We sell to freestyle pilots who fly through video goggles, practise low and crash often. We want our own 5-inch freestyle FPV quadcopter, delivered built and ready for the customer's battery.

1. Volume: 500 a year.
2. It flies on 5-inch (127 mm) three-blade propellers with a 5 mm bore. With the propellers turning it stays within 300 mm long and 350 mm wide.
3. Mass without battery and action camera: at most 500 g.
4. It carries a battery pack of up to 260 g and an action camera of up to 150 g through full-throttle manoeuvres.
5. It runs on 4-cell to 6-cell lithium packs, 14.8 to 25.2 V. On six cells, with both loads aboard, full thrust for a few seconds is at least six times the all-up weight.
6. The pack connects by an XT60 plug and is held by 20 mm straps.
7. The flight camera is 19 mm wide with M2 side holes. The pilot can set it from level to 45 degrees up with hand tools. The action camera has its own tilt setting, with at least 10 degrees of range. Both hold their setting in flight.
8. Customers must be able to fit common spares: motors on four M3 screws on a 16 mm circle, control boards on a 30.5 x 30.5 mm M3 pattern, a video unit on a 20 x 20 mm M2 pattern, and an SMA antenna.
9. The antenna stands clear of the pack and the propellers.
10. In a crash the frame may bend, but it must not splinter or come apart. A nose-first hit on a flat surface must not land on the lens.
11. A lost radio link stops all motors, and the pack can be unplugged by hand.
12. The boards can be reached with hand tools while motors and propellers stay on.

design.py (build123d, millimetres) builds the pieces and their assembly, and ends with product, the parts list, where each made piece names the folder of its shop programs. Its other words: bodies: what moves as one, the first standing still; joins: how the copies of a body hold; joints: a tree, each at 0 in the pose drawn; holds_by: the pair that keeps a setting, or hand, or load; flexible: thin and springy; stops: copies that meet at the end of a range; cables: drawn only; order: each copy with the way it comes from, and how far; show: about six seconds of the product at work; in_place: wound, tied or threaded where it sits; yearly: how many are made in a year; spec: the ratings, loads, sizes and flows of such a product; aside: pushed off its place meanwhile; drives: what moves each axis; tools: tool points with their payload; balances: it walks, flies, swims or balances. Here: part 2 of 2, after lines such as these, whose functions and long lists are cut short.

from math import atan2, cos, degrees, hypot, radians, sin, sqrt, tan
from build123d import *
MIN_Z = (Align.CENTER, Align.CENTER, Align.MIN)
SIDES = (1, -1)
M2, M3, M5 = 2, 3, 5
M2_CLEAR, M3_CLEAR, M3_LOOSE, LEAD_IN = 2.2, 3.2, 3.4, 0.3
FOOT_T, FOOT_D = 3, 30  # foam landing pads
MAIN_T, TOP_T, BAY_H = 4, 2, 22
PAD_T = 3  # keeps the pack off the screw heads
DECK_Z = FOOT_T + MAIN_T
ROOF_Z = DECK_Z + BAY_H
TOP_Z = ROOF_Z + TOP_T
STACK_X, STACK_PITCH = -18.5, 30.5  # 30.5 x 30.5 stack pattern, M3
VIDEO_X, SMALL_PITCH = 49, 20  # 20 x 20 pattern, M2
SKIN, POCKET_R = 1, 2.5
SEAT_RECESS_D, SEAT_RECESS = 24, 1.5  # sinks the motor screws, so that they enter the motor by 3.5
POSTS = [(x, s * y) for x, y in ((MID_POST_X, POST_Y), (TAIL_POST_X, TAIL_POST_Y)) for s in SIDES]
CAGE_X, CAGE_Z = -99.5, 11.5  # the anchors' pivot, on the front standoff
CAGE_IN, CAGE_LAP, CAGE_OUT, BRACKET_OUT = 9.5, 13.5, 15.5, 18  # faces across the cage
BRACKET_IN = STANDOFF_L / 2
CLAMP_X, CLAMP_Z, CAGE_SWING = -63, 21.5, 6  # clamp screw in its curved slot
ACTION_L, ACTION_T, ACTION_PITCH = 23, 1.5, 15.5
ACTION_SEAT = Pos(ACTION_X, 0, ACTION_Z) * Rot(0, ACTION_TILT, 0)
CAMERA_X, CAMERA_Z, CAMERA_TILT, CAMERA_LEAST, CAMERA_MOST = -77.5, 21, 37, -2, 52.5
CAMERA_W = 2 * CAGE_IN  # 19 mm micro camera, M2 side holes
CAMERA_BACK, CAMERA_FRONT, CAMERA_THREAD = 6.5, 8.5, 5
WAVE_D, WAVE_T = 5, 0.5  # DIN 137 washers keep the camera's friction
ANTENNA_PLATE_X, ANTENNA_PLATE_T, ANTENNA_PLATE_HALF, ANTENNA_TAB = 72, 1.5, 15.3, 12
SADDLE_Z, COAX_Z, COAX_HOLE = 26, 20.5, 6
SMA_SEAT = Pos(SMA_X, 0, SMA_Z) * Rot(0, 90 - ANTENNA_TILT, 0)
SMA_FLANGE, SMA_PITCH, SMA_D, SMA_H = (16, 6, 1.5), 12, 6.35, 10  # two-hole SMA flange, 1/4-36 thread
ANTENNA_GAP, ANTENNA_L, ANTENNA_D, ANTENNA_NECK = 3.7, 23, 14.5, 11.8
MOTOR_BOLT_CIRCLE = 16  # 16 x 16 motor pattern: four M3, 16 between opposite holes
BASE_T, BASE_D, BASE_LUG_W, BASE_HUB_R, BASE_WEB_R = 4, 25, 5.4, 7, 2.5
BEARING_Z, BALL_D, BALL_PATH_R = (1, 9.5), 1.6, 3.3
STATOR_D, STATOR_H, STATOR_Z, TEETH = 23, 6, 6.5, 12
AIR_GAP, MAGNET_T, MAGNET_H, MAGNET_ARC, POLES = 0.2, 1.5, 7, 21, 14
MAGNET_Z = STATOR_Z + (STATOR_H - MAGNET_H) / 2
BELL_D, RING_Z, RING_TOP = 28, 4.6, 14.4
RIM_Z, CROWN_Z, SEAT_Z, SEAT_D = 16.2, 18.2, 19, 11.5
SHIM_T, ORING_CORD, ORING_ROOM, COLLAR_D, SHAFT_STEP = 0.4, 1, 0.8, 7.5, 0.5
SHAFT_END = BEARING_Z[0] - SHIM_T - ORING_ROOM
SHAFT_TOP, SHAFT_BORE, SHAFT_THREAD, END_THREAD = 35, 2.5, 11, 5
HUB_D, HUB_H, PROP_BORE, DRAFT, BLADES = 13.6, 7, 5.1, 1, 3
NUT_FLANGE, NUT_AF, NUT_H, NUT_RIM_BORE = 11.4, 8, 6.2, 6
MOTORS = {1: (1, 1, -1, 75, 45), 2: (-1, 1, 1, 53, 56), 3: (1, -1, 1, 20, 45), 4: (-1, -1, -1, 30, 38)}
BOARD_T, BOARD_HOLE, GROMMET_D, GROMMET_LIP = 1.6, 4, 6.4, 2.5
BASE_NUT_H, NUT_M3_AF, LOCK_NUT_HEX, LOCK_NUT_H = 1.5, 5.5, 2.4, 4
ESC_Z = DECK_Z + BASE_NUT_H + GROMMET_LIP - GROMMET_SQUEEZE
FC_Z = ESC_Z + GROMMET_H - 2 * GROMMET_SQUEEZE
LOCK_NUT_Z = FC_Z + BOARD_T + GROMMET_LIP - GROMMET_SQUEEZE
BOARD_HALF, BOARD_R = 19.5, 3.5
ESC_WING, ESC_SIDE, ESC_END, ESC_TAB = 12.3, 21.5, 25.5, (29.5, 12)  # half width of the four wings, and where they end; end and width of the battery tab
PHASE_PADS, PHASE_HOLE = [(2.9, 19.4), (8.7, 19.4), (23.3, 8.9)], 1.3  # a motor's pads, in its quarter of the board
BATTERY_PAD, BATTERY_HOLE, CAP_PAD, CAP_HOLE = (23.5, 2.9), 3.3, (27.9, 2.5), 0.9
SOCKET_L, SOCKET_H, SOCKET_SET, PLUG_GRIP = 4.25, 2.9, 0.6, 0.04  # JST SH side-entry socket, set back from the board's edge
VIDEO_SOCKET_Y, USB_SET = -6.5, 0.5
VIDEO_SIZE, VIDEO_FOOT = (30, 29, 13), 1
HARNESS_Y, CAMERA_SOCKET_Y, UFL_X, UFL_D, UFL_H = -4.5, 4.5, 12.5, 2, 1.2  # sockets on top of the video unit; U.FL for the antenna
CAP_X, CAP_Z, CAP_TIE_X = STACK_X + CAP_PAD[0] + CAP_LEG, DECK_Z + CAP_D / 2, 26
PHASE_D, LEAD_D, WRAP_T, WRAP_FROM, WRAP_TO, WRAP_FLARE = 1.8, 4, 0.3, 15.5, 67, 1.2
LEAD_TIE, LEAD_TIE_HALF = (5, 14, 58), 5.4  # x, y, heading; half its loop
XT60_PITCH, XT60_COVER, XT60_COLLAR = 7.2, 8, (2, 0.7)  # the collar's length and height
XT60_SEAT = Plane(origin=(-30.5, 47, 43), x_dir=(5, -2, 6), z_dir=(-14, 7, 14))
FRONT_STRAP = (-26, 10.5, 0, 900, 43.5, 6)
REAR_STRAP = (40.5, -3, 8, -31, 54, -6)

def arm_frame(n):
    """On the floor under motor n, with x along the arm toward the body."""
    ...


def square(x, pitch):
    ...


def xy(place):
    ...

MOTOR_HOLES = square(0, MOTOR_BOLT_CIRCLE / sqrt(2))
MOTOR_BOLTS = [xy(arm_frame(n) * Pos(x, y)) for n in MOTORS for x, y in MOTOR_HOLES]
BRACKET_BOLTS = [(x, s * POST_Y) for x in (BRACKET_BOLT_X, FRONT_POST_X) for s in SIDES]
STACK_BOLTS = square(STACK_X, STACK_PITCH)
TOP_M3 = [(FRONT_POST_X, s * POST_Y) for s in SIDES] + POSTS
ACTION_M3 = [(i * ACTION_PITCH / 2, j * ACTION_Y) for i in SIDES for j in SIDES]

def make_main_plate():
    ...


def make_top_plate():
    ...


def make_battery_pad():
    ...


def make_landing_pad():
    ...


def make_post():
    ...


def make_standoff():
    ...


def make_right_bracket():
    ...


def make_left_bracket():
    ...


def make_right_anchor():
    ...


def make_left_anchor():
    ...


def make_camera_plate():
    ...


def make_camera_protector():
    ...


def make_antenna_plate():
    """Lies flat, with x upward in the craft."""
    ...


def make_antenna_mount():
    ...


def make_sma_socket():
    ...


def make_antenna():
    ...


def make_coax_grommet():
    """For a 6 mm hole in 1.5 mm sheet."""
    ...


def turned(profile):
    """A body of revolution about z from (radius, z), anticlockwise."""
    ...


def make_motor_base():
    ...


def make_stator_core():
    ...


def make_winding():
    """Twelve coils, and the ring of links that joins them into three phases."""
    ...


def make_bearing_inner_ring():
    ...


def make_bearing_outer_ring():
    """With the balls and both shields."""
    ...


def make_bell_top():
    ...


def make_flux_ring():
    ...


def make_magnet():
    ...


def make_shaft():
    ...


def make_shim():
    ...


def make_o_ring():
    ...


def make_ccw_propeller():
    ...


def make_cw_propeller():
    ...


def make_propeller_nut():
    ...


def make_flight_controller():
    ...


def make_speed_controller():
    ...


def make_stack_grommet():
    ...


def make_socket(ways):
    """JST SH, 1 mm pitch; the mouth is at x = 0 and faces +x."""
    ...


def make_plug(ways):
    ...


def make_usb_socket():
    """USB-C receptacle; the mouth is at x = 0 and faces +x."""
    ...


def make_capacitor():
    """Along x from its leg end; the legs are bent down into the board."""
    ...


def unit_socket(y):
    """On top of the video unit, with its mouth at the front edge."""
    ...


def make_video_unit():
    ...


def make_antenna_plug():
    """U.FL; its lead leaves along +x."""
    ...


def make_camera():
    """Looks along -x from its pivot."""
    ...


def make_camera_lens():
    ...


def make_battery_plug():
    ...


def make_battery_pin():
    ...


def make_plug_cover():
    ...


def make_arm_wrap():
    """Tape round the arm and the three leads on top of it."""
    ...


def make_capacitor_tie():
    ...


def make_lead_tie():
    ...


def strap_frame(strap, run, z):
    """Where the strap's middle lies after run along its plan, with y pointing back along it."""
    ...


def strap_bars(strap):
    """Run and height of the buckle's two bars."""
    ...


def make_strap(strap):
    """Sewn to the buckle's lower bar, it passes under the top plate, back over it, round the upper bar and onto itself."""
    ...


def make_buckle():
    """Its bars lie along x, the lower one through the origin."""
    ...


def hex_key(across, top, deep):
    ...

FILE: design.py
def make_button_screw(length):
    """ISO 7380, M3."""
    with BuildPart() as screw:
        with BuildSketch(Plane.XZ):
            with BuildLine():
                Polyline((1.2, 1.65), (0, 1.65), (0, -length), (1.15, -length), (M3 / 2, 0.35 - length), (M3 / 2, 0), (2.85, 0), (2.85, 0.25))
                RadiusArc((2.85, 0.25), (1.2, 1.65), -3.2)
            make_face()
        revolve(axis=Axis.Z)
        add(hex_key(2, 1.65, 1.1), mode=Mode.SUBTRACT)
    return screw.part


def make_cap_screw(length):
    """ISO 4762, M2."""
    with BuildPart() as screw:
        add(turned([(0, -length), (0.75, -length), (M2 / 2, 0.25 - length), (M2 / 2, 0), (1.9, 0), (1.9, 1.8), (1.7, 2), (0, 2)]))
        add(hex_key(1.5, 2, 1.1), mode=Mode.SUBTRACT)
    return screw.part


def make_tapping_screw():
    with BuildPart() as screw:
        add(turned([(0, -6.5), (0.2, -6.5), (1.1, -4.7), (1.1, 0), (2.1, 0), (2.1, 1.1), (1.4, 1.8), (0, 1.8)]))
        with Locations((0, 0, 1.8)), PolarLocations(0, 2, 0, 180):
            Box(2.2, 0.5, 2, mode=Mode.SUBTRACT)
    return screw.part


def make_wave_washer():
    with BuildPart() as washer:
        Cylinder(WAVE_D / 2, WAVE_T, align=MIN_Z)
        Hole(M2_CLEAR / 2)
    return washer.part


def make_base_nut():
    """ISO 4035, M3."""
    with BuildPart() as nut:
        with BuildSketch():
            RegularPolygon(NUT_M3_AF / 2, 6, major_radius=False)
        extrude(amount=BASE_NUT_H)
        Hole(M3 / 2)
    return nut.part


def make_stack_nut():
    """ISO 10511, M3."""
    with BuildPart() as nut:
        with BuildSketch():
            RegularPolygon(NUT_M3_AF / 2, 6, major_radius=False)
        extrude(amount=LOCK_NUT_HEX)
        Cylinder(NUT_M3_AF / 2 - 0.15, LOCK_NUT_H, align=MIN_Z)
        chamfer(nut.edges().sort_by(Axis.Z)[-1], 0.4)
        Hole(M3 / 2)
    return nut.part


# Places

def stator_at(n, z=0):
    return arm_frame(n) * Pos(0, 0, DECK_Z + z)


def rotor_at(n, z=0, angle=0):
    return Pos(*xy(arm_frame(n)), DECK_Z + z) * Rot(0, 0, angle)


def from_below(x, y, sunk=0):
    return Pos(x, y, FOOT_T + sunk) * Rot(180, 0, 0)


def from_side(x, side, z):
    return Pos(x, side * CAGE_OUT, z) * Rot(-90 * side, 0, 0)


def protector_at(side):
    return Plane(origin=(CAGE_X, side * BRACKET_IN, CAGE_Z), x_dir=(CAMERA_X - CAGE_X, 0, CAMERA_Z - CAGE_Z), z_dir=(0, -side, 0)).location


def buckle_at(strap):
    (low_run, low_z), (high_run, high_z) = strap_bars(strap)
    return strap_frame(strap, low_run, low_z) * Rot(degrees(atan2(high_run - low_run, high_z - low_z)), 0, 0)


CAMERA_AT = Pos(CAMERA_X, 0, CAMERA_Z) * Rot(0, CAMERA_TILT, 0)
ANTENNA_PLATE_AT = Plane(origin=(ANTENNA_PLATE_X, 0, 0), x_dir=(0, 0, 1), z_dir=(1, 0, 0)).location
LINK_SOCKETS = [Pos(STACK_X - edge + SOCKET_SET, 0, z + BOARD_T) * Rot(0, 0, 180) for edge, z in ((ESC_END, ESC_Z), (BOARD_HALF, FC_Z))]
VIDEO_SOCKET = Pos(STACK_X + BOARD_HALF - SOCKET_SET, VIDEO_SOCKET_Y, FC_Z + BOARD_T)
VIDEO_AT = Pos(VIDEO_X, 0, DECK_Z)
HARNESS_SOCKET, CAMERA_SOCKET, UFL_AT = VIDEO_AT * unit_socket(HARNESS_Y), VIDEO_AT * unit_socket(CAMERA_SOCKET_Y), VIDEO_AT * Pos(UFL_X, 0, VIDEO_SIZE[2])
LEAD_TIE_AT = Pos(*LEAD_TIE[:2]) * Rot(0, 0, LEAD_TIE[2])
USB_SOCKET = Pos(STACK_X, -BOARD_HALF - USB_SET, FC_Z + BOARD_T) * Rot(0, 0, -90)

if __name__ == "__main__":
    post, protector, landing_pad, wrap, buckle = make_post(), make_camera_protector(), make_landing_pad(), make_arm_wrap(), make_buckle()
    base, core, winding, bell, ring, magnet = make_motor_base(), make_stator_core(), make_winding(), make_bell_top(), make_flux_ring(), make_magnet()
    shaft, shim, o_ring, inner, outer = make_shaft(), make_shim(), make_o_ring(), make_bearing_inner_ring(), make_bearing_outer_ring()
    cw, ccw, propeller_nut = make_cw_propeller(), make_ccw_propeller(), make_propeller_nut()
    m3 = {length: make_button_screw(length) for length in (4, 6, 8, 10, 20)}
    m2 = {length: make_cap_screw(length) for length in (8, 10)}
    grommet, stack_nut, tapping, pin = make_stack_grommet(), make_stack_nut(), make_tapping_screw(), make_battery_pin()
    link_socket, link_plug, video_plug, wave_washer, base_nut = make_socket(8), make_plug(8), make_plug(6), make_wave_washer(), make_base_nut()
    assembly = Compound(children=[
        Pos(0, 0, FOOT_T) * make_main_plate(),  # Main plate-1
        Pos(0, 0, ROOF_Z) * make_top_plate(),  # Top plate-1
        Pos(0, 0, TOP_Z) * make_battery_pad(),  # Battery pad-1
        *[arm_frame(n) * landing_pad for n in MOTORS],  # Landing pad
        *[Pos(x, y, DECK_Z) * post for x, y in POSTS],  # Post
        *[from_below(x, y) * m3[10] for x, y in POSTS],  # Post screw
        *[Pos(x, y, TOP_Z) * m3[8] for x, y in TOP_M3],  # Top screw
        make_right_bracket(),  # Right bracket-1
        make_left_bracket(),  # Left bracket-1
        *[from_below(x, y) * m3[8] for x, y in BRACKET_BOLTS],  # Bracket screw
        Pos(CAGE_X, BRACKET_IN, CAGE_Z) * Rot(90, 0, 0) * make_standoff(),  # Standoff-1
        *[protector_at(s) * protector for s in SIDES],  # Camera protector
        make_right_anchor(),  # Right anchor-1
        make_left_anchor(),  # Left anchor-1
        *[from_side(CAGE_X, s, CAGE_Z) * m3[10] for s in SIDES],  # Pivot screw
        *[from_side(CLAMP_X, s, CLAMP_Z) * m3[6] for s in SIDES],  # Clamp screw
        ACTION_SEAT * make_camera_plate(),  # Camera plate-1
        *[ACTION_SEAT * Pos(x, y, ACTION_T) * m3[6] for x, y in ACTION_M3],  # Plate screw
        CAMERA_AT * make_camera(),  # Camera-1
        CAMERA_AT * make_camera_lens(),  # Camera lens-1
        *[from_side(CAMERA_X, s, CAMERA_Z) * wave_washer for s in SIDES],  # Wave washer
        *[from_side(CAMERA_X, s, CAMERA_Z) * Pos(0, 0, WAVE_T) * m2[10] for s in SIDES],  # Camera screw
        *[stator_at(n) * base for n in MOTORS],  # Motor base
        *[from_below(x, y, SEAT_RECESS) * m3[6] for x, y in MOTOR_BOLTS],  # Motor screw
        *[stator_at(n, STATOR_Z) * core for n in MOTORS],  # Stator core
        *[stator_at(n, STATOR_Z) * winding for n in MOTORS],  # Winding
        *[stator_at(n, z) * outer for n in MOTORS for z in BEARING_Z],  # Bearing outer ring
        *[rotor_at(n, z) * inner for n in MOTORS for z in BEARING_Z],  # Bearing inner ring
        *[rotor_at(n) * shaft for n in MOTORS],  # Shaft
        *[rotor_at(n, 0, MOTORS[n][4]) * bell for n in MOTORS],  # Bell top
        *[rotor_at(n, RING_Z) * ring for n in MOTORS],  # Flux ring
        *[rotor_at(n, MAGNET_Z, MOTORS[n][4] + k * 360 / POLES) * magnet for n in MOTORS for k in range(POLES)],  # Magnet
        *[rotor_at(n, BEARING_Z[0] - SHIM_T) * shim for n in MOTORS],  # Shim
        *[rotor_at(n, SHAFT_END + ORING_ROOM / 2) * o_ring for n in MOTORS],  # O-ring
        *[rotor_at(n, SHAFT_END) * Rot(180, 0, 0) * m3[4] for n in MOTORS],  # End screw
        rotor_at(1, SEAT_Z, MOTORS[1][3]) * cw,  # Rear right propeller-1
        rotor_at(2, SEAT_Z, MOTORS[2][3]) * ccw,  # Front right propeller-1
        rotor_at(3, SEAT_Z, MOTORS[3][3]) * ccw,  # Rear left propeller-1
        rotor_at(4, SEAT_Z, MOTORS[4][3]) * cw,  # Front left propeller-1
        *[rotor_at(n, SEAT_Z + HUB_H) * propeller_nut for n in MOTORS],  # Propeller nut
        *[arm_frame(n) * Pos(0, 0, FOOT_T) * wrap for n in MOTORS],  # Arm wrap
        Pos(STACK_X, 0, ESC_Z) * make_speed_controller(),  # Speed controller-1
        Pos(STACK_X, 0, FC_Z) * make_flight_controller(),  # Flight controller-1
        *[from_below(x, y, MAIN_T - SKIN) * m3[20] for x, y in STACK_BOLTS],  # Stack bolt
        *[Pos(x, y, DECK_Z) * base_nut for x, y in STACK_BOLTS],  # Base nut
        *[Pos(x, y, z - GROMMET_LIP) * grommet for z in (ESC_Z, FC_Z) for x, y in STACK_BOLTS],  # Stack grommet
        *[Pos(x, y, LOCK_NUT_Z) * stack_nut for x, y in STACK_BOLTS],  # Stack nut
        *[place * link_socket for place in LINK_SOCKETS],  # Link socket
        *[place * link_plug for place in LINK_SOCKETS],  # Link plug
        VIDEO_SOCKET * make_socket(6),  # Video socket-1
        *[place * video_plug for place in (VIDEO_SOCKET, HARNESS_SOCKET)],  # Video plug
        CAMERA_SOCKET * make_plug(5),  # Camera plug-1
        UFL_AT * make_antenna_plug(),  # Antenna plug-1
        USB_SOCKET * make_usb_socket(),  # USB socket-1
        Pos(CAP_X, 0, CAP_Z) * make_capacitor(),  # Capacitor-1
        Pos(CAP_TIE_X, 0) * Rot(0, 0, -90) * make_capacitor_tie(),  # Capacitor tie-1
        VIDEO_AT * make_video_unit(),  # Video unit-1
        *[from_below(x, y) * m2[8] for x, y in square(VIDEO_X, SMALL_PITCH)],  # Video screw
        ANTENNA_PLATE_AT * make_antenna_plate(),  # Antenna plate-1
        ANTENNA_PLATE_AT * Pos(COAX_Z, 0) * make_coax_grommet(),  # Coax grommet-1
        make_antenna_mount(),  # Antenna mount-1
        SMA_SEAT * make_sma_socket(),  # SMA socket-1
        *[SMA_SEAT * Pos(0, s * SMA_PITCH / 2, SMA_FLANGE[2]) * tapping for s in SIDES],  # SMA screw
        SMA_SEAT * Pos(0, 0, ANTENNA_GAP) * make_antenna(),  # Antenna-1
        XT60_SEAT.location * make_battery_plug(),  # Battery plug-1
        *[XT60_SEAT.location * Pos(s * XT60_PITCH / 2, 0) * pin for s in SIDES],  # Battery pin
        XT60_SEAT.location * make_plug_cover(),  # Plug cover-1
        LEAD_TIE_AT * make_lead_tie(),  # Lead tie-1
        make_strap(FRONT_STRAP),  # Front strap-1
        make_strap(REAR_STRAP),  # Rear strap-1
        *[buckle_at(strap) * buckle for strap in (FRONT_STRAP, REAR_STRAP)],  # Buckle
    ])


def copies(piece, *numbers):
    return [f"{piece}-{k}" for k in numbers]


def block(piece, n, count):
    """The n-th set of count copies."""
    return copies(piece, *range((n - 1) * count + 1, n * count + 1))


def thread(male, d, pitch, start, end):
    return {"male": male, "d": d, "pitch": pitch, "from": list(start), "to": list(end)}


def put(names, way, travel):
    return {"put": names, "from": list(way), "travel": travel}


def way_point(place, point, way, body="frame"):
    at = (place * Pos(*point)).position
    return [body, list(at), list(((place * Pos(*point) * Pos(*way)).position - at).normalized())]


def arc_to(start, point):
    """The middle and the end of the plain bend that leaves the way point start and reaches point."""
    at, way, end = Vector(start[1]), Vector(start[2]), Vector(point)
    chord = (end - at).normalized()
    last = 2 * way.dot(chord) * chord - way
    middle = (at + end) / 2 + (way - last) * (end - at).length / (4 + 4 * way.dot(chord))
    return [[start[0], list(middle), list(chord)], [start[0], list(end), list(last)]]


def backward(points):
    return [[body, at, [-v for v in way]] for body, at, way in reversed(points)]


HERE, UP, DOWN, AHEAD, AFT = Location(), (0, 0, 1), (0, 0, -1), (-1, 0, 0), (1, 0, 0)
PROPELLERS = {1: "Rear right propeller-1", 2: "Front right propeller-1", 3: "Rear left propeller-1", 4: "Front left propeller-1"}
MOTOR = "brushless outrunner motor 2306, 1750 KV, 25.2 V 35 A, shaft 5, bell 28, balanced"
MOTOR_PIECES = {"Motor base": 1, "Stator core": 1, "Winding": 1, "Bearing outer ring": 2, "Bearing inner ring": 2, "Shaft": 1, "Bell top": 1,
                "Flux ring": 1, "Magnet": POLES, "Shim": 1, "O-ring": 1, "End screw": 1}
PROPELLER = "three-blade propeller 5 x 4 x 3, polycarbonate, bore 5, balanced"
RATED_AMPS, PEAK_AMPS, TORQUE_PER_AMP = 20, 35, 0.0055  # N m, at 1750 KV
CAMERA = "digital HD flight camera, 19 mm, with coaxial lead"
PLUG = "XT60 battery plug with cover, 60 A"
PLUG_PIECES = ["Battery plug-1", "Plug cover-1", *copies("Battery pin", 1, 2)]
STRAP = "hook-and-loop battery strap 20 x 250 with steel buckle"


def motor_lead(n, k):
    """Lead k (0 to 2, from the craft's middle outward) of motor n: out under the bell, along the arm, in to its pad."""
    sx, sy = MOTORS[n][:2]
    arm, across, lying = arm_frame(n), sx * sy * (k - 1) * (PHASE_D + 0.1), DECK_Z + PHASE_D / 2 + 0.1
    pad_x, pad_y, pad_z = STACK_X + sx * PHASE_PADS[k][0], PHASE_PADS[k][1], ESC_Z + BOARD_T + PHASE_D / 2
    if sx < 0:
        ways = [((-38.5, 23, 11), (-0.35, -1, 0.4))] if k == 2 else [((-30.5 - 2.3 * k, 28 - 1.6 * k, pad_z - 0.8), (1, -1.1, 0.4))]
    elif k == 2:
        ways = [((27, 17, 11), (-1, -1, 0.25)), ((15, 10.3, pad_z), (-1, -0.25, 0))]
    else:
        level, beside = pad_z + (1 - k) * (PHASE_D + 0.2) + 0.2, pad_y + 1.2
        ways = [((28, 26.5 - 2 * k, lying + 3.5 - 1.3 * k), (-1, 0.2 * k - 0.7, 0.25)), ((6, beside, level), AHEAD), ((pad_x + 6.5 - 2 * k, beside, level), AHEAD)]
    points = [way_point(arm, (8, across, DECK_Z + STATOR_Z - 1.5), (3, 0, -5)), *[way_point(arm, (run, across, lying), AFT) for run in (WRAP_FROM, WRAP_TO)],
              *[way_point(HERE, (x, sy * y, z), (i, sy * j, rise)) for (x, y, z), (i, j, rise) in ways]]
    return {"d": PHASE_D, "finish": "#2f6fb5 rubber", "through": points + arc_to(points[-1], (pad_x, sy * pad_y, pad_z))}


def battery_lead(side, finish, heading):
    """Up from its pad behind the stack, through the tie under the top plate's rail, and out to the plug."""
    tied = way_point(HERE, (LEAD_TIE_AT * Pos(side * (LEAD_D / 2 + 0.3), 0, ROOF_Z - LEAD_D / 2 - 0.6)).position, heading)
    pad = (STACK_X + BATTERY_PAD[0], side * BATTERY_PAD[1], ESC_Z + BOARD_T + 0.5)
    end = [way_point(XT60_SEAT.location, (side * XT60_PITCH / 2, 0, z), UP) for z in (-XT60_COVER - 1, -3)]
    return {"d": LEAD_D, "finish": finish, "through": [*backward(arc_to(backward([tied])[0], pad)), tied, *end]}


def link_wire(k, finish):
    """A loop ahead of the stack, long enough for either plug to be drawn."""
    low, high = ([way_point(socket, (run, k - 3.5, SOCKET_H / 2), AFT) for run in (2, 5 + more)] for socket, more in zip(LINK_SOCKETS, (0, ESC_END - BOARD_HALF)))
    return {"d": 0.8, "finish": finish, "through": [*low, arc_to(low[1], high[1][1])[0], *backward(high)]}


def video_wire(k, finish):
    """Past the battery leads, and in a bow over the capacitor that lets either plug be drawn.
    The sockets face each other, so the harness makes half a turn to join like ways."""
    across = k - 2.5
    start, end = (way_point(socket, (2, across, SOCKET_H / 2), AFT) for socket in (VIDEO_SOCKET, HARNESS_SOCKET))
    crest = way_point(HERE, (17, VIDEO_SOCKET_Y - 1, ROOF_Z - 5 - 1.5 * across), AFT)
    return {"d": 0.8, "finish": finish, "through": [start, crest, *backward([end])]}


def motor_steps(n):
    return [put([copy for piece, count in MOTOR_PIECES.items() for copy in block(piece, n, count)], UP, 20), put(block("Motor screw", n, 4), DOWN, 12)]


def board_steps(n, board, sockets):
    return [{"group": board, "steps": [{"put": [f"{board}-1"]}, put(sockets, UP, 10), {"put": block("Stack grommet", n, 4), "in_place": "opened"}]},
            put([f"@{board}"], UP, 30)]


def cage_steps():
    """Side by side on the standoff, which sets the cage's width; each side is screwed up before the next goes on."""
    steps, square_on = [{"put": ["Standoff-1"]}], way_point(ACTION_SEAT, (0, 0, 0), UP)[2]
    for k, hand, side in ((1, "Right", 1), (2, "Left", -1)):
        steps += [put([name], (0, side, 0), 14) for name in (f"Camera protector-{k}", f"{hand} anchor-1", f"{hand} bracket-1", f"Pivot screw-{k}", f"Clamp screw-{k}")]
        if k == 1:
            steps.append(put(["Camera-1", "Camera lens-1"], (0, -1, 0), 30))
        steps += [put([name], (0, side, 0), 14) for name in (f"Wave washer-{k}", f"Camera screw-{k}")]
    return steps + [put(["Camera plate-1"], square_on, 10), put(block("Plate screw", 1, 4), square_on, 10)]


product = {
    "name": "5-inch freestyle FPV quadcopter",
    "yearly": 500,
    "balances": True,
    "pieces": {
        "Main plate": {"folder": "main_plate", "material": "aluminium 7075-T6", "finish": "#34363a anodised"},
        "Top plate": {"folder": "top_plate", "material": "aluminium 7075-T6", "finish": "#3c3f45 anodised"},
        "Camera plate": {"folder": "camera_plate", "material": "aluminium 7075-T6", "finish": "#2a2a26 anodised"},
        "Antenna plate": {"folder": "antenna_plate", "material": "aluminium 7075-T6", "finish": "#2a2a26 anodised"},
        "Battery pad": {"folder": "battery_pad", "material": "foam", "finish": "#2b2b2e rubber"},
        "Landing pad": {"folder": "landing_pad", "material": "foam", "finish": "black rubber"},
        "Post": {"folder": "post", "material": "aluminium 6061-T6", "finish": "black anodised"},
        "Standoff": {"folder": "standoff", "material": "aluminium 6061-T6", "finish": "black anodised"},
        "Right bracket": {"folder": "right_bracket", "material": "titanium grade 2", "finish": "polished titanium"},
        "Left bracket": {"folder": "left_bracket", "material": "titanium grade 2", "finish": "polished titanium"},
        "Right anchor": {"folder": "right_anchor", "material": "titanium grade 2", "finish": "polished titanium"},
        "Left anchor": {"folder": "left_anchor", "material": "titanium grade 2", "finish": "polished titanium"},
        "Camera protector": {"folder": "camera_protector", "material": "aluminium 6061-T6", "finish": "aluminium"},
        "Antenna mount": {"folder": "antenna_mount", "material": "PA12", "finish": "#3c3f45 plastic"},
        "Speed controller": {"folder": "speed_controller", "material": "FR4", "finish": "black plastic"},
        "Flight controller": {"folder": "flight_controller", "material": "FR4", "finish": "black plastic"},
        # A motor weighs 33 g in all
        "Motor base": {"bought": MOTOR, "material": "aluminium 7075", "finish": "#3a3a3e anodised", "grams": 3.1,
                       "threads": [thread(False, M3, 0.5, (x, y, 0), (x, y, BASE_T)) for x, y in MOTOR_HOLES]},
        "Stator core": {"bought": MOTOR, "material": "electrical steel", "finish": "#4b5a4c paint", "grams": 8.2},
        "Winding": {"bought": MOTOR, "material": "copper", "finish": "copper", "grams": 5.4},
        "Bearing outer ring": {"bought": MOTOR, "material": "bearing steel", "finish": "steel", "grams": 0.6},
        "Bearing inner ring": {"bought": MOTOR, "material": "bearing steel", "finish": "steel", "grams": 0.2},
        "Shaft": {"bought": MOTOR, "material": "titanium", "finish": "steel", "grams": 2,
                  "threads": [thread(True, M5, 0.8, (0, 0, SHAFT_TOP), (0, 0, SHAFT_TOP - SHAFT_THREAD))]},
        "Bell top": {"bought": MOTOR, "material": "aluminium 7075", "finish": "#1565b8 anodised", "grams": 2.4},
        "Flux ring": {"bought": MOTOR, "material": "steel", "finish": "blackened steel", "grams": 5.2},
        "Magnet": {"bought": MOTOR, "material": "neodymium", "finish": "nickel", "grams": 0.35},
        "Shim": {"bought": MOTOR, "material": "brass", "finish": "brass", "grams": 0.05},
        "O-ring": {"bought": MOTOR, "material": "rubber NBR", "finish": "black rubber", "grams": 0.02},
        "End screw": {"bought": MOTOR, "material": "steel", "finish": "blackened steel", "grams": 0.3},
        **{name: {"bought": f"{PROPELLER}, {kind}", "material": "PC", "finish": f"{colour} plastic", "grams": 3.4} for name, kind, colour in (
            ("Front right propeller", "anticlockwise, green", "#55b53c"), ("Front left propeller", "clockwise, green", "#55b53c"),
            ("Rear left propeller", "anticlockwise, yellow", "#f0e63c"), ("Rear right propeller", "clockwise, yellow", "#f0e63c"))},
        "Propeller nut": {"bought": "flanged nylon-insert lock nut M5, aluminium", "material": "aluminium", "finish": "#1c4fa8 anodised", "grams": 0.7,
                          "threads": [thread(False, M5, 0.8, (0, 0, 0), (0, 0, NUT_H))]},
        # Frame, motor and stack screws go in with thread locker
        **{name: {"bought": f"ISO7380 M3x{length}", "finish": "blackened steel"} for name, length in (
            ("Clamp screw", 6), ("Plate screw", 6), ("Top screw", 8), ("Bracket screw", 8), ("Motor screw", 6),
            ("Post screw", 10), ("Pivot screw", 10), ("Stack bolt", 20))},
        "Camera screw": {"bought": "ISO4762 M2x10", "finish": "steel"},
        "Wave washer": {"bought": "DIN137 M2", "finish": "steel"},
        "Video screw": {"bought": "ISO4762 M2x8", "finish": "blackened steel"},
        "SMA screw": {"bought": "TAPPING 2.2x6.5", "finish": "steel"},
        "Base nut": {"bought": "ISO4035 M3", "finish": "blackened steel"},
        "Stack nut": {"bought": "ISO10511 M3", "finish": "blackened steel"},
        "Stack grommet": {"bought": "silicone damping grommet M3, for a 4 mm board hole", "material": "silicone", "finish": "black rubber", "grams": 0.15},
        "Coax grommet": {"bought": "rubber grommet for a 6 mm hole, 6 x 4, 1.5 mm panel", "material": "rubber", "finish": "black rubber", "grams": 0.23, "flexible": True},
        "Link socket": {"bought": "JST SH socket, 8 ways, side entry", "material": "PA6", "finish": "#ece6d4 plastic", "grams": 0.2},
        "Link plug": {"bought": "JST SH plug, 8 ways, keyed", "material": "PA6", "finish": "white plastic", "grams": 0.15},
        "Video socket": {"bought": "JST SH socket, 6 ways, side entry", "material": "PA6", "finish": "#ece6d4 plastic", "grams": 0.15},
        "Video plug": {"bought": "JST SH plug, 6 ways, keyed", "material": "PA6", "finish": "white plastic", "grams": 0.1},
        "Camera plug": {"bought": "micro-coaxial plug, 20 ways, keyed", "material": "PA6", "finish": "black plastic", "grams": 0.1},
        "Antenna plug": {"bought": "U.FL plug, right angle", "material": "brass", "finish": "gold", "grams": 0.05},
        "USB socket": {"bought": "USB-C receptacle, 16 pins", "material": "stainless steel", "finish": "steel", "grams": 0.8},
        "Capacitor": {"bought": "electrolytic capacitor 1000 uF 35 V, low ESR, 12.5 x 20", "material": "aluminium", "finish": "black plastic", "grams": 4},
        "Camera": {"bought": CAMERA, "material": "aluminium", "finish": "#8d9094 paint", "grams": 5,
                   "threads": [thread(False, M2, 0.4, (0, s * CAMERA_W / 2, 0), (0, s * (CAMERA_W / 2 - CAMERA_THREAD), 0)) for s in SIDES]},
        "Camera lens": {"bought": CAMERA, "material": "glass", "finish": "black plastic", "grams": 3.2},
        "Video unit": {"bought": "digital HD video transmitter with control receiver, 7.4 to 26.4 V 6 W, 20 x 20", "material": "aluminium", "finish": "#77797d anodised", "grams": 19,
                       "threads": [thread(False, M2, 0.4, (x, y, 0), (x, y, 6)) for x, y in square(0, SMALL_PITCH)]},
        "SMA socket": {"bought": "SMA flange socket with coaxial lead", "material": "brass", "finish": "gold", "grams": 3,
                       "threads": [thread(True, SMA_D, 0.706, (0, 0, SMA_H), (0, 0, ANTENNA_GAP - 1))]},
        "Antenna": {"bought": "stub antenna 5.8 GHz, circular polarised, SMA", "material": "ABS", "finish": "#a4a4a8 plastic", "grams": 4.5,
                    "threads": [thread(False, SMA_D, 0.706, (0, 0, 0), (0, 0, SMA_H - ANTENNA_GAP))]},
        "Battery plug": {"bought": PLUG, "material": "PA6", "finish": "#eeae22 plastic", "grams": 1.4},
        "Battery pin": {"bought": PLUG, "material": "brass", "finish": "gold", "grams": 1.1},
        "Plug cover": {"bought": PLUG, "material": "PA6", "finish": "#26262b plastic", "grams": 0.7},
        "Arm wrap": {"bought": "PVC insulating tape, wound", "material": "PVC", "finish": "#26272a plastic", "grams": 1, "flexible": True},
        "Capacitor tie": {"bought": "cable tie 2.5 x 100, nylon, 80 N", "material": "pa66", "finish": "black plastic", "grams": 0.3, "flexible": True},
        "Lead tie": {"bought": "cable tie 2.5 x 100, nylon, 80 N", "material": "pa66", "finish": "black plastic", "grams": 0.2, "flexible": True},
        "Front strap": {"bought": STRAP, "material": "fabric", "finish": "#19191b rubber", "grams": 4.5},
        "Rear strap": {"bought": STRAP, "material": "fabric", "finish": "#19191b rubber", "grams": 4.5},
        "Buckle": {"bought": STRAP, "material": "steel", "finish": "nickel", "grams": 1.5},
    },
    "bodies": {
        "frame": ["Main plate-1"],
        **{f"rotor {n}": [f"{piece}-{n}" for piece in ("Bell top", "Flux ring", "Shaft", "Shim", "O-ring", "End screw", "Propeller nut")]
           + block("Magnet", n, POLES) + block("Bearing inner ring", n, 2) + [PROPELLERS[n]] for n in MOTORS},
        "camera": ["Camera-1", "Camera lens-1", *copies("Camera screw", 1, 2)],
        "hoop": ["Right anchor-1", "Left anchor-1", "Camera plate-1", *block("Plate screw", 1, 4), *copies("Clamp screw", 1, 2)],
    },
    "joins": [
        ["Battery pad-1", "Top plate-1", "glue"],
        *[[f"Landing pad-{n}", "Main plate-1", "glue"] for n in MOTORS],
        *[[f"Arm wrap-{n}", "Main plate-1", "glue"] for n in MOTORS],
        *[[post, "Antenna mount-1", "press"] for post in copies("Post", 3, 4)],  # the rings are bored 0.1 under the posts
        ["Capacitor-1", "Speed controller-1", "solder"],
        ["Link socket-1", "Speed controller-1", "solder"],
        *[[socket, "Flight controller-1", "solder"] for socket in ("Link socket-2", "Video socket-1", "USB socket-1")],
        # The plugs hold by their contacts and friction ribs
        *[[f"Link plug-{k}", f"Link socket-{k}", "press"] for k in (1, 2)],
        ["Video plug-1", "Video socket-1", "press"],
        *[[plug, "Video unit-1", "press"] for plug in ("Video plug-2", "Camera plug-1", "Antenna plug-1")],
        ["Capacitor tie-1", "Capacitor-1", "tie"], ["Capacitor tie-1", "Main plate-1", "tie"], ["Lead tie-1", "Top plate-1", "tie"],
        ["Front strap-1", "Top plate-1", "tie"], ["Rear strap-1", "Top plate-1", "tie"],  # closed loosely round the plate
    ],
    "joints": [
        *[{"name": f"motor {n}", "type": "hinge", "on": "frame", "moves": f"rotor {n}", "at": list(rotor_at(n, STATOR_Z).position), "axis": [0, 0, MOTORS[n][2]]} for n in MOTORS],
        {"name": "camera tilt", "type": "hinge", "on": "frame", "moves": "camera", "at": [CAMERA_X, 0, CAMERA_Z], "axis": [0, 1, 0],
         "range": [CAMERA_LEAST - CAMERA_TILT, CAMERA_MOST - CAMERA_TILT], "holds_by": ["Camera-1", "Camera protector-1"]},
        {"name": "plate tilt", "type": "hinge", "on": "frame", "moves": "hoop", "at": [CAGE_X, 0, CAGE_Z], "axis": [0, 1, 0],
         "range": [-CAGE_SWING, CAGE_SWING], "holds_by": ["Right anchor-1", "Right bracket-1"]},
    ],
    "stops": [
        {"joint": "camera tilt", "at": CAMERA_LEAST - CAMERA_TILT, "between": ["Camera lens-1", "Standoff-1"]},
        {"joint": "camera tilt", "at": CAMERA_MOST - CAMERA_TILT, "between": ["Camera lens-1", "Camera plate-1"]},
        *[{"joint": "plate tilt", "at": s * CAGE_SWING, "between": ["Clamp screw-1", "Right bracket-1"]} for s in SIDES],
    ],
    # 30,000 rpm with the propeller on
    "drives": [{"joint": f"motor {n}", "by": [f"Stator core-{n}", f"Flux ring-{n}"], "speed": 180000, "brake": False,
                "rated": round(RATED_AMPS * TORQUE_PER_AMP, 2), "peak": round(PEAK_AMPS * TORQUE_PER_AMP, 2)} for n in MOTORS],
    "tools": [{"on": "Camera plate-1", "at": list((ACTION_SEAT * Pos(0, 0, ACTION_T)).position), "payload_kg": 0.15},
              {"on": "Battery pad-1", "at": [0, 0, TOP_Z + PAD_T], "payload_kg": 0.26}],

    # Pack, 14.8 to 25.2 V, 15 A cruising, 80 A at rated torque (which empties it in a minute) and 140 A for seconds, unfused:
    # XT60 plug, two 12 AWG leads, battery pads of the speed controller, with the capacitor beside them and a 26 V suppressor.
    # Motors 1 to 4, 20 A rated and 35 A peak: a bridge of 60 V 100 A transistors each, three 20 AWG leads; position from back-EMF, braked electrically.
    # The speed controller loses 11 W at 80 A, a rise of 55 K in the airstream; its processors cut the throttle back when it is hot.
    # Gate drive, 10 V 0.5 A, and logic, 3.3 V: regulators on the speed controller.
    # Eight-way link: pack voltage, ground, current signal, a spare and four throttle signals.
    # 5 V 1 A and 3.3 V: regulators on the flight controller, for processor, gyroscope, barometer and log memory.
    # 9 V 1 A: regulator on the flight controller; six-way harness to the video unit, with its serial port and the control signal.
    # Its ways 1 to 6, at both ends: 9 V, ground, serial to the unit, serial from it, ground, control signal.
    # Camera: fed and read by the video unit over its coaxial bundle. Antenna: coaxial lead from the video unit.
    # Stop: the radio's arming switch, or a lost link, ends the throttle signals; pulling the XT60 isolates the craft.
    "cables": [
        *[motor_lead(n, k) for n in MOTORS for k in range(3)],
        battery_lead(-1, "#d8402e rubber", (-0.5, 0.85, 0)),
        battery_lead(1, "black rubber", (-0.5, 0.85, 0.1)),
        *[link_wire(k, f"{colour} rubber") for k, colour in enumerate(("red", "black", "yellow", "blue", "white", "white", "white", "white"))],
        *[video_wire(k, f"{colour} rubber") for k, colour in enumerate(("red", "black", "white", "grey", "brown", "yellow"))],
        {"d": 2, "finish": "black rubber", "through": [
            way_point(CAMERA_AT, (CAMERA_BACK, 0, 3), AFT, "camera"), way_point(HERE, (-61, -2.5, 15), (1, -0.4, 0.2)), way_point(HERE, (-44, -8.5, 23.5), (1, -0.1, 0.2)),
            way_point(HERE, (-17, -9, 24.5), AFT), way_point(HERE, (8, -7, 26), (1, 0.3, 0.1)), way_point(HERE, (21, 1.5, 26), (1, 0.5, -0.3)),
            *backward([way_point(CAMERA_SOCKET, (2, 0, SOCKET_H / 2), AFT)])]},
        {"d": 1.2, "finish": "black rubber", "through": [
            way_point(UFL_AT, (3, 0, UFL_H), AFT), way_point(HERE, (ANTENNA_PLATE_X + 0.5, 0, COAX_Z), (1, 0, 0.2)),
            way_point(SMA_SEAT, (0, 0, -3), UP)]},
    ],
    "order": [
        {"put": ["Main plate-1"]}, put(block("Stack bolt", 1, 4), DOWN, 24), put(block("Base nut", 1, 4), UP, 22),
        {"group": "cage", "steps": cage_steps()}, put(["@cage"], UP, 30), put(block("Bracket screw", 1, 4), DOWN, 12),
        put(block("Post", 1, 4), UP, 30), put(block("Post screw", 1, 4), DOWN, 14),
        *[step for n in MOTORS for step in motor_steps(n)],
        {"put": block("Arm wrap", 1, 4), "in_place": "wound"},
        *board_steps(1, "Speed controller", ["Link socket-1"]), put(["Link plug-1"], AHEAD, 5),
        put(PLUG_PIECES, UP, 20), put(["Capacitor-1"], UP, 25), {"put": ["Capacitor tie-1"], "in_place": "tied"},
        *board_steps(2, "Flight controller", ["Link socket-2", "Video socket-1", "USB socket-1"]), put(block("Stack nut", 1, 4), UP, 10),
        put(["Link plug-2"], AHEAD, 5), put(["Video plug-1"], AFT, 5),
        put(["Video unit-1"], UP, 25), put(block("Video screw", 1, 4), DOWN, 12), put(["Video plug-2", "Camera plug-1"], AHEAD, 5),
        put(["Antenna plate-1"], UP, 30), {"put": ["Coax grommet-1"], "in_place": "opened"}, put(["Antenna mount-1"], UP, 15),
        *[put(names, way_point(SMA_SEAT, (0, 0, 0), UP)[2], 12) for names in (["SMA socket-1"], copies("SMA screw", 1, 2), ["Antenna-1"])],
        put(["Antenna plug-1"], UP, 5),  # it goes ahead of the socket, on its lead, through mount and grommet
        put(["Top plate-1"], UP, 20), put(block("Top screw", 1, 6), UP, 12), put(["Battery pad-1"], UP, 10),
        {"put": ["Lead tie-1"], "in_place": "tied"},
        put(copies("Buckle", 1, 2), UP, 20), {"put": ["Front strap-1", "Rear strap-1"], "in_place": "threaded"},
        put(block("Landing pad", 1, 4), DOWN, 6),
        {**put(list(PROPELLERS.values()), UP, 25), "aside": {piece: [25, -10, 10] for piece in PLUG_PIECES}},  # the plug hangs on its leads
        put(block("Propeller nut", 1, 4), UP, 14),
    ],
    "show": [
        {"move": {"camera tilt": -25, "plate tilt": -CAGE_SWING}, "seconds": 1},
        {"move": {"camera tilt": 0, "plate tilt": 0}, "seconds": 1},
        {"move": {f"motor {n}": 2160 for n in MOTORS}, "seconds": 4, "steady": True},
    ],
    "spec": {"grams": 390, "volts": 22.2, "mates": [["Main plate-1", f"PCD {MOTOR_BOLT_CIRCLE}"], ["Main plate-1", f"holes {STACK_PITCH}"]],
             "loads": [*[{"on": f"Motor base-{n}", "newtons": 16, "way": list(UP)} for n in MOTORS],  # full thrust: nearly 8 g with pack and action camera
                       {"on": "Top plate-1", "newtons": 20, "way": list(DOWN)}, {"on": "Camera plate-1", "newtons": 12, "way": list(DOWN)}]},
}
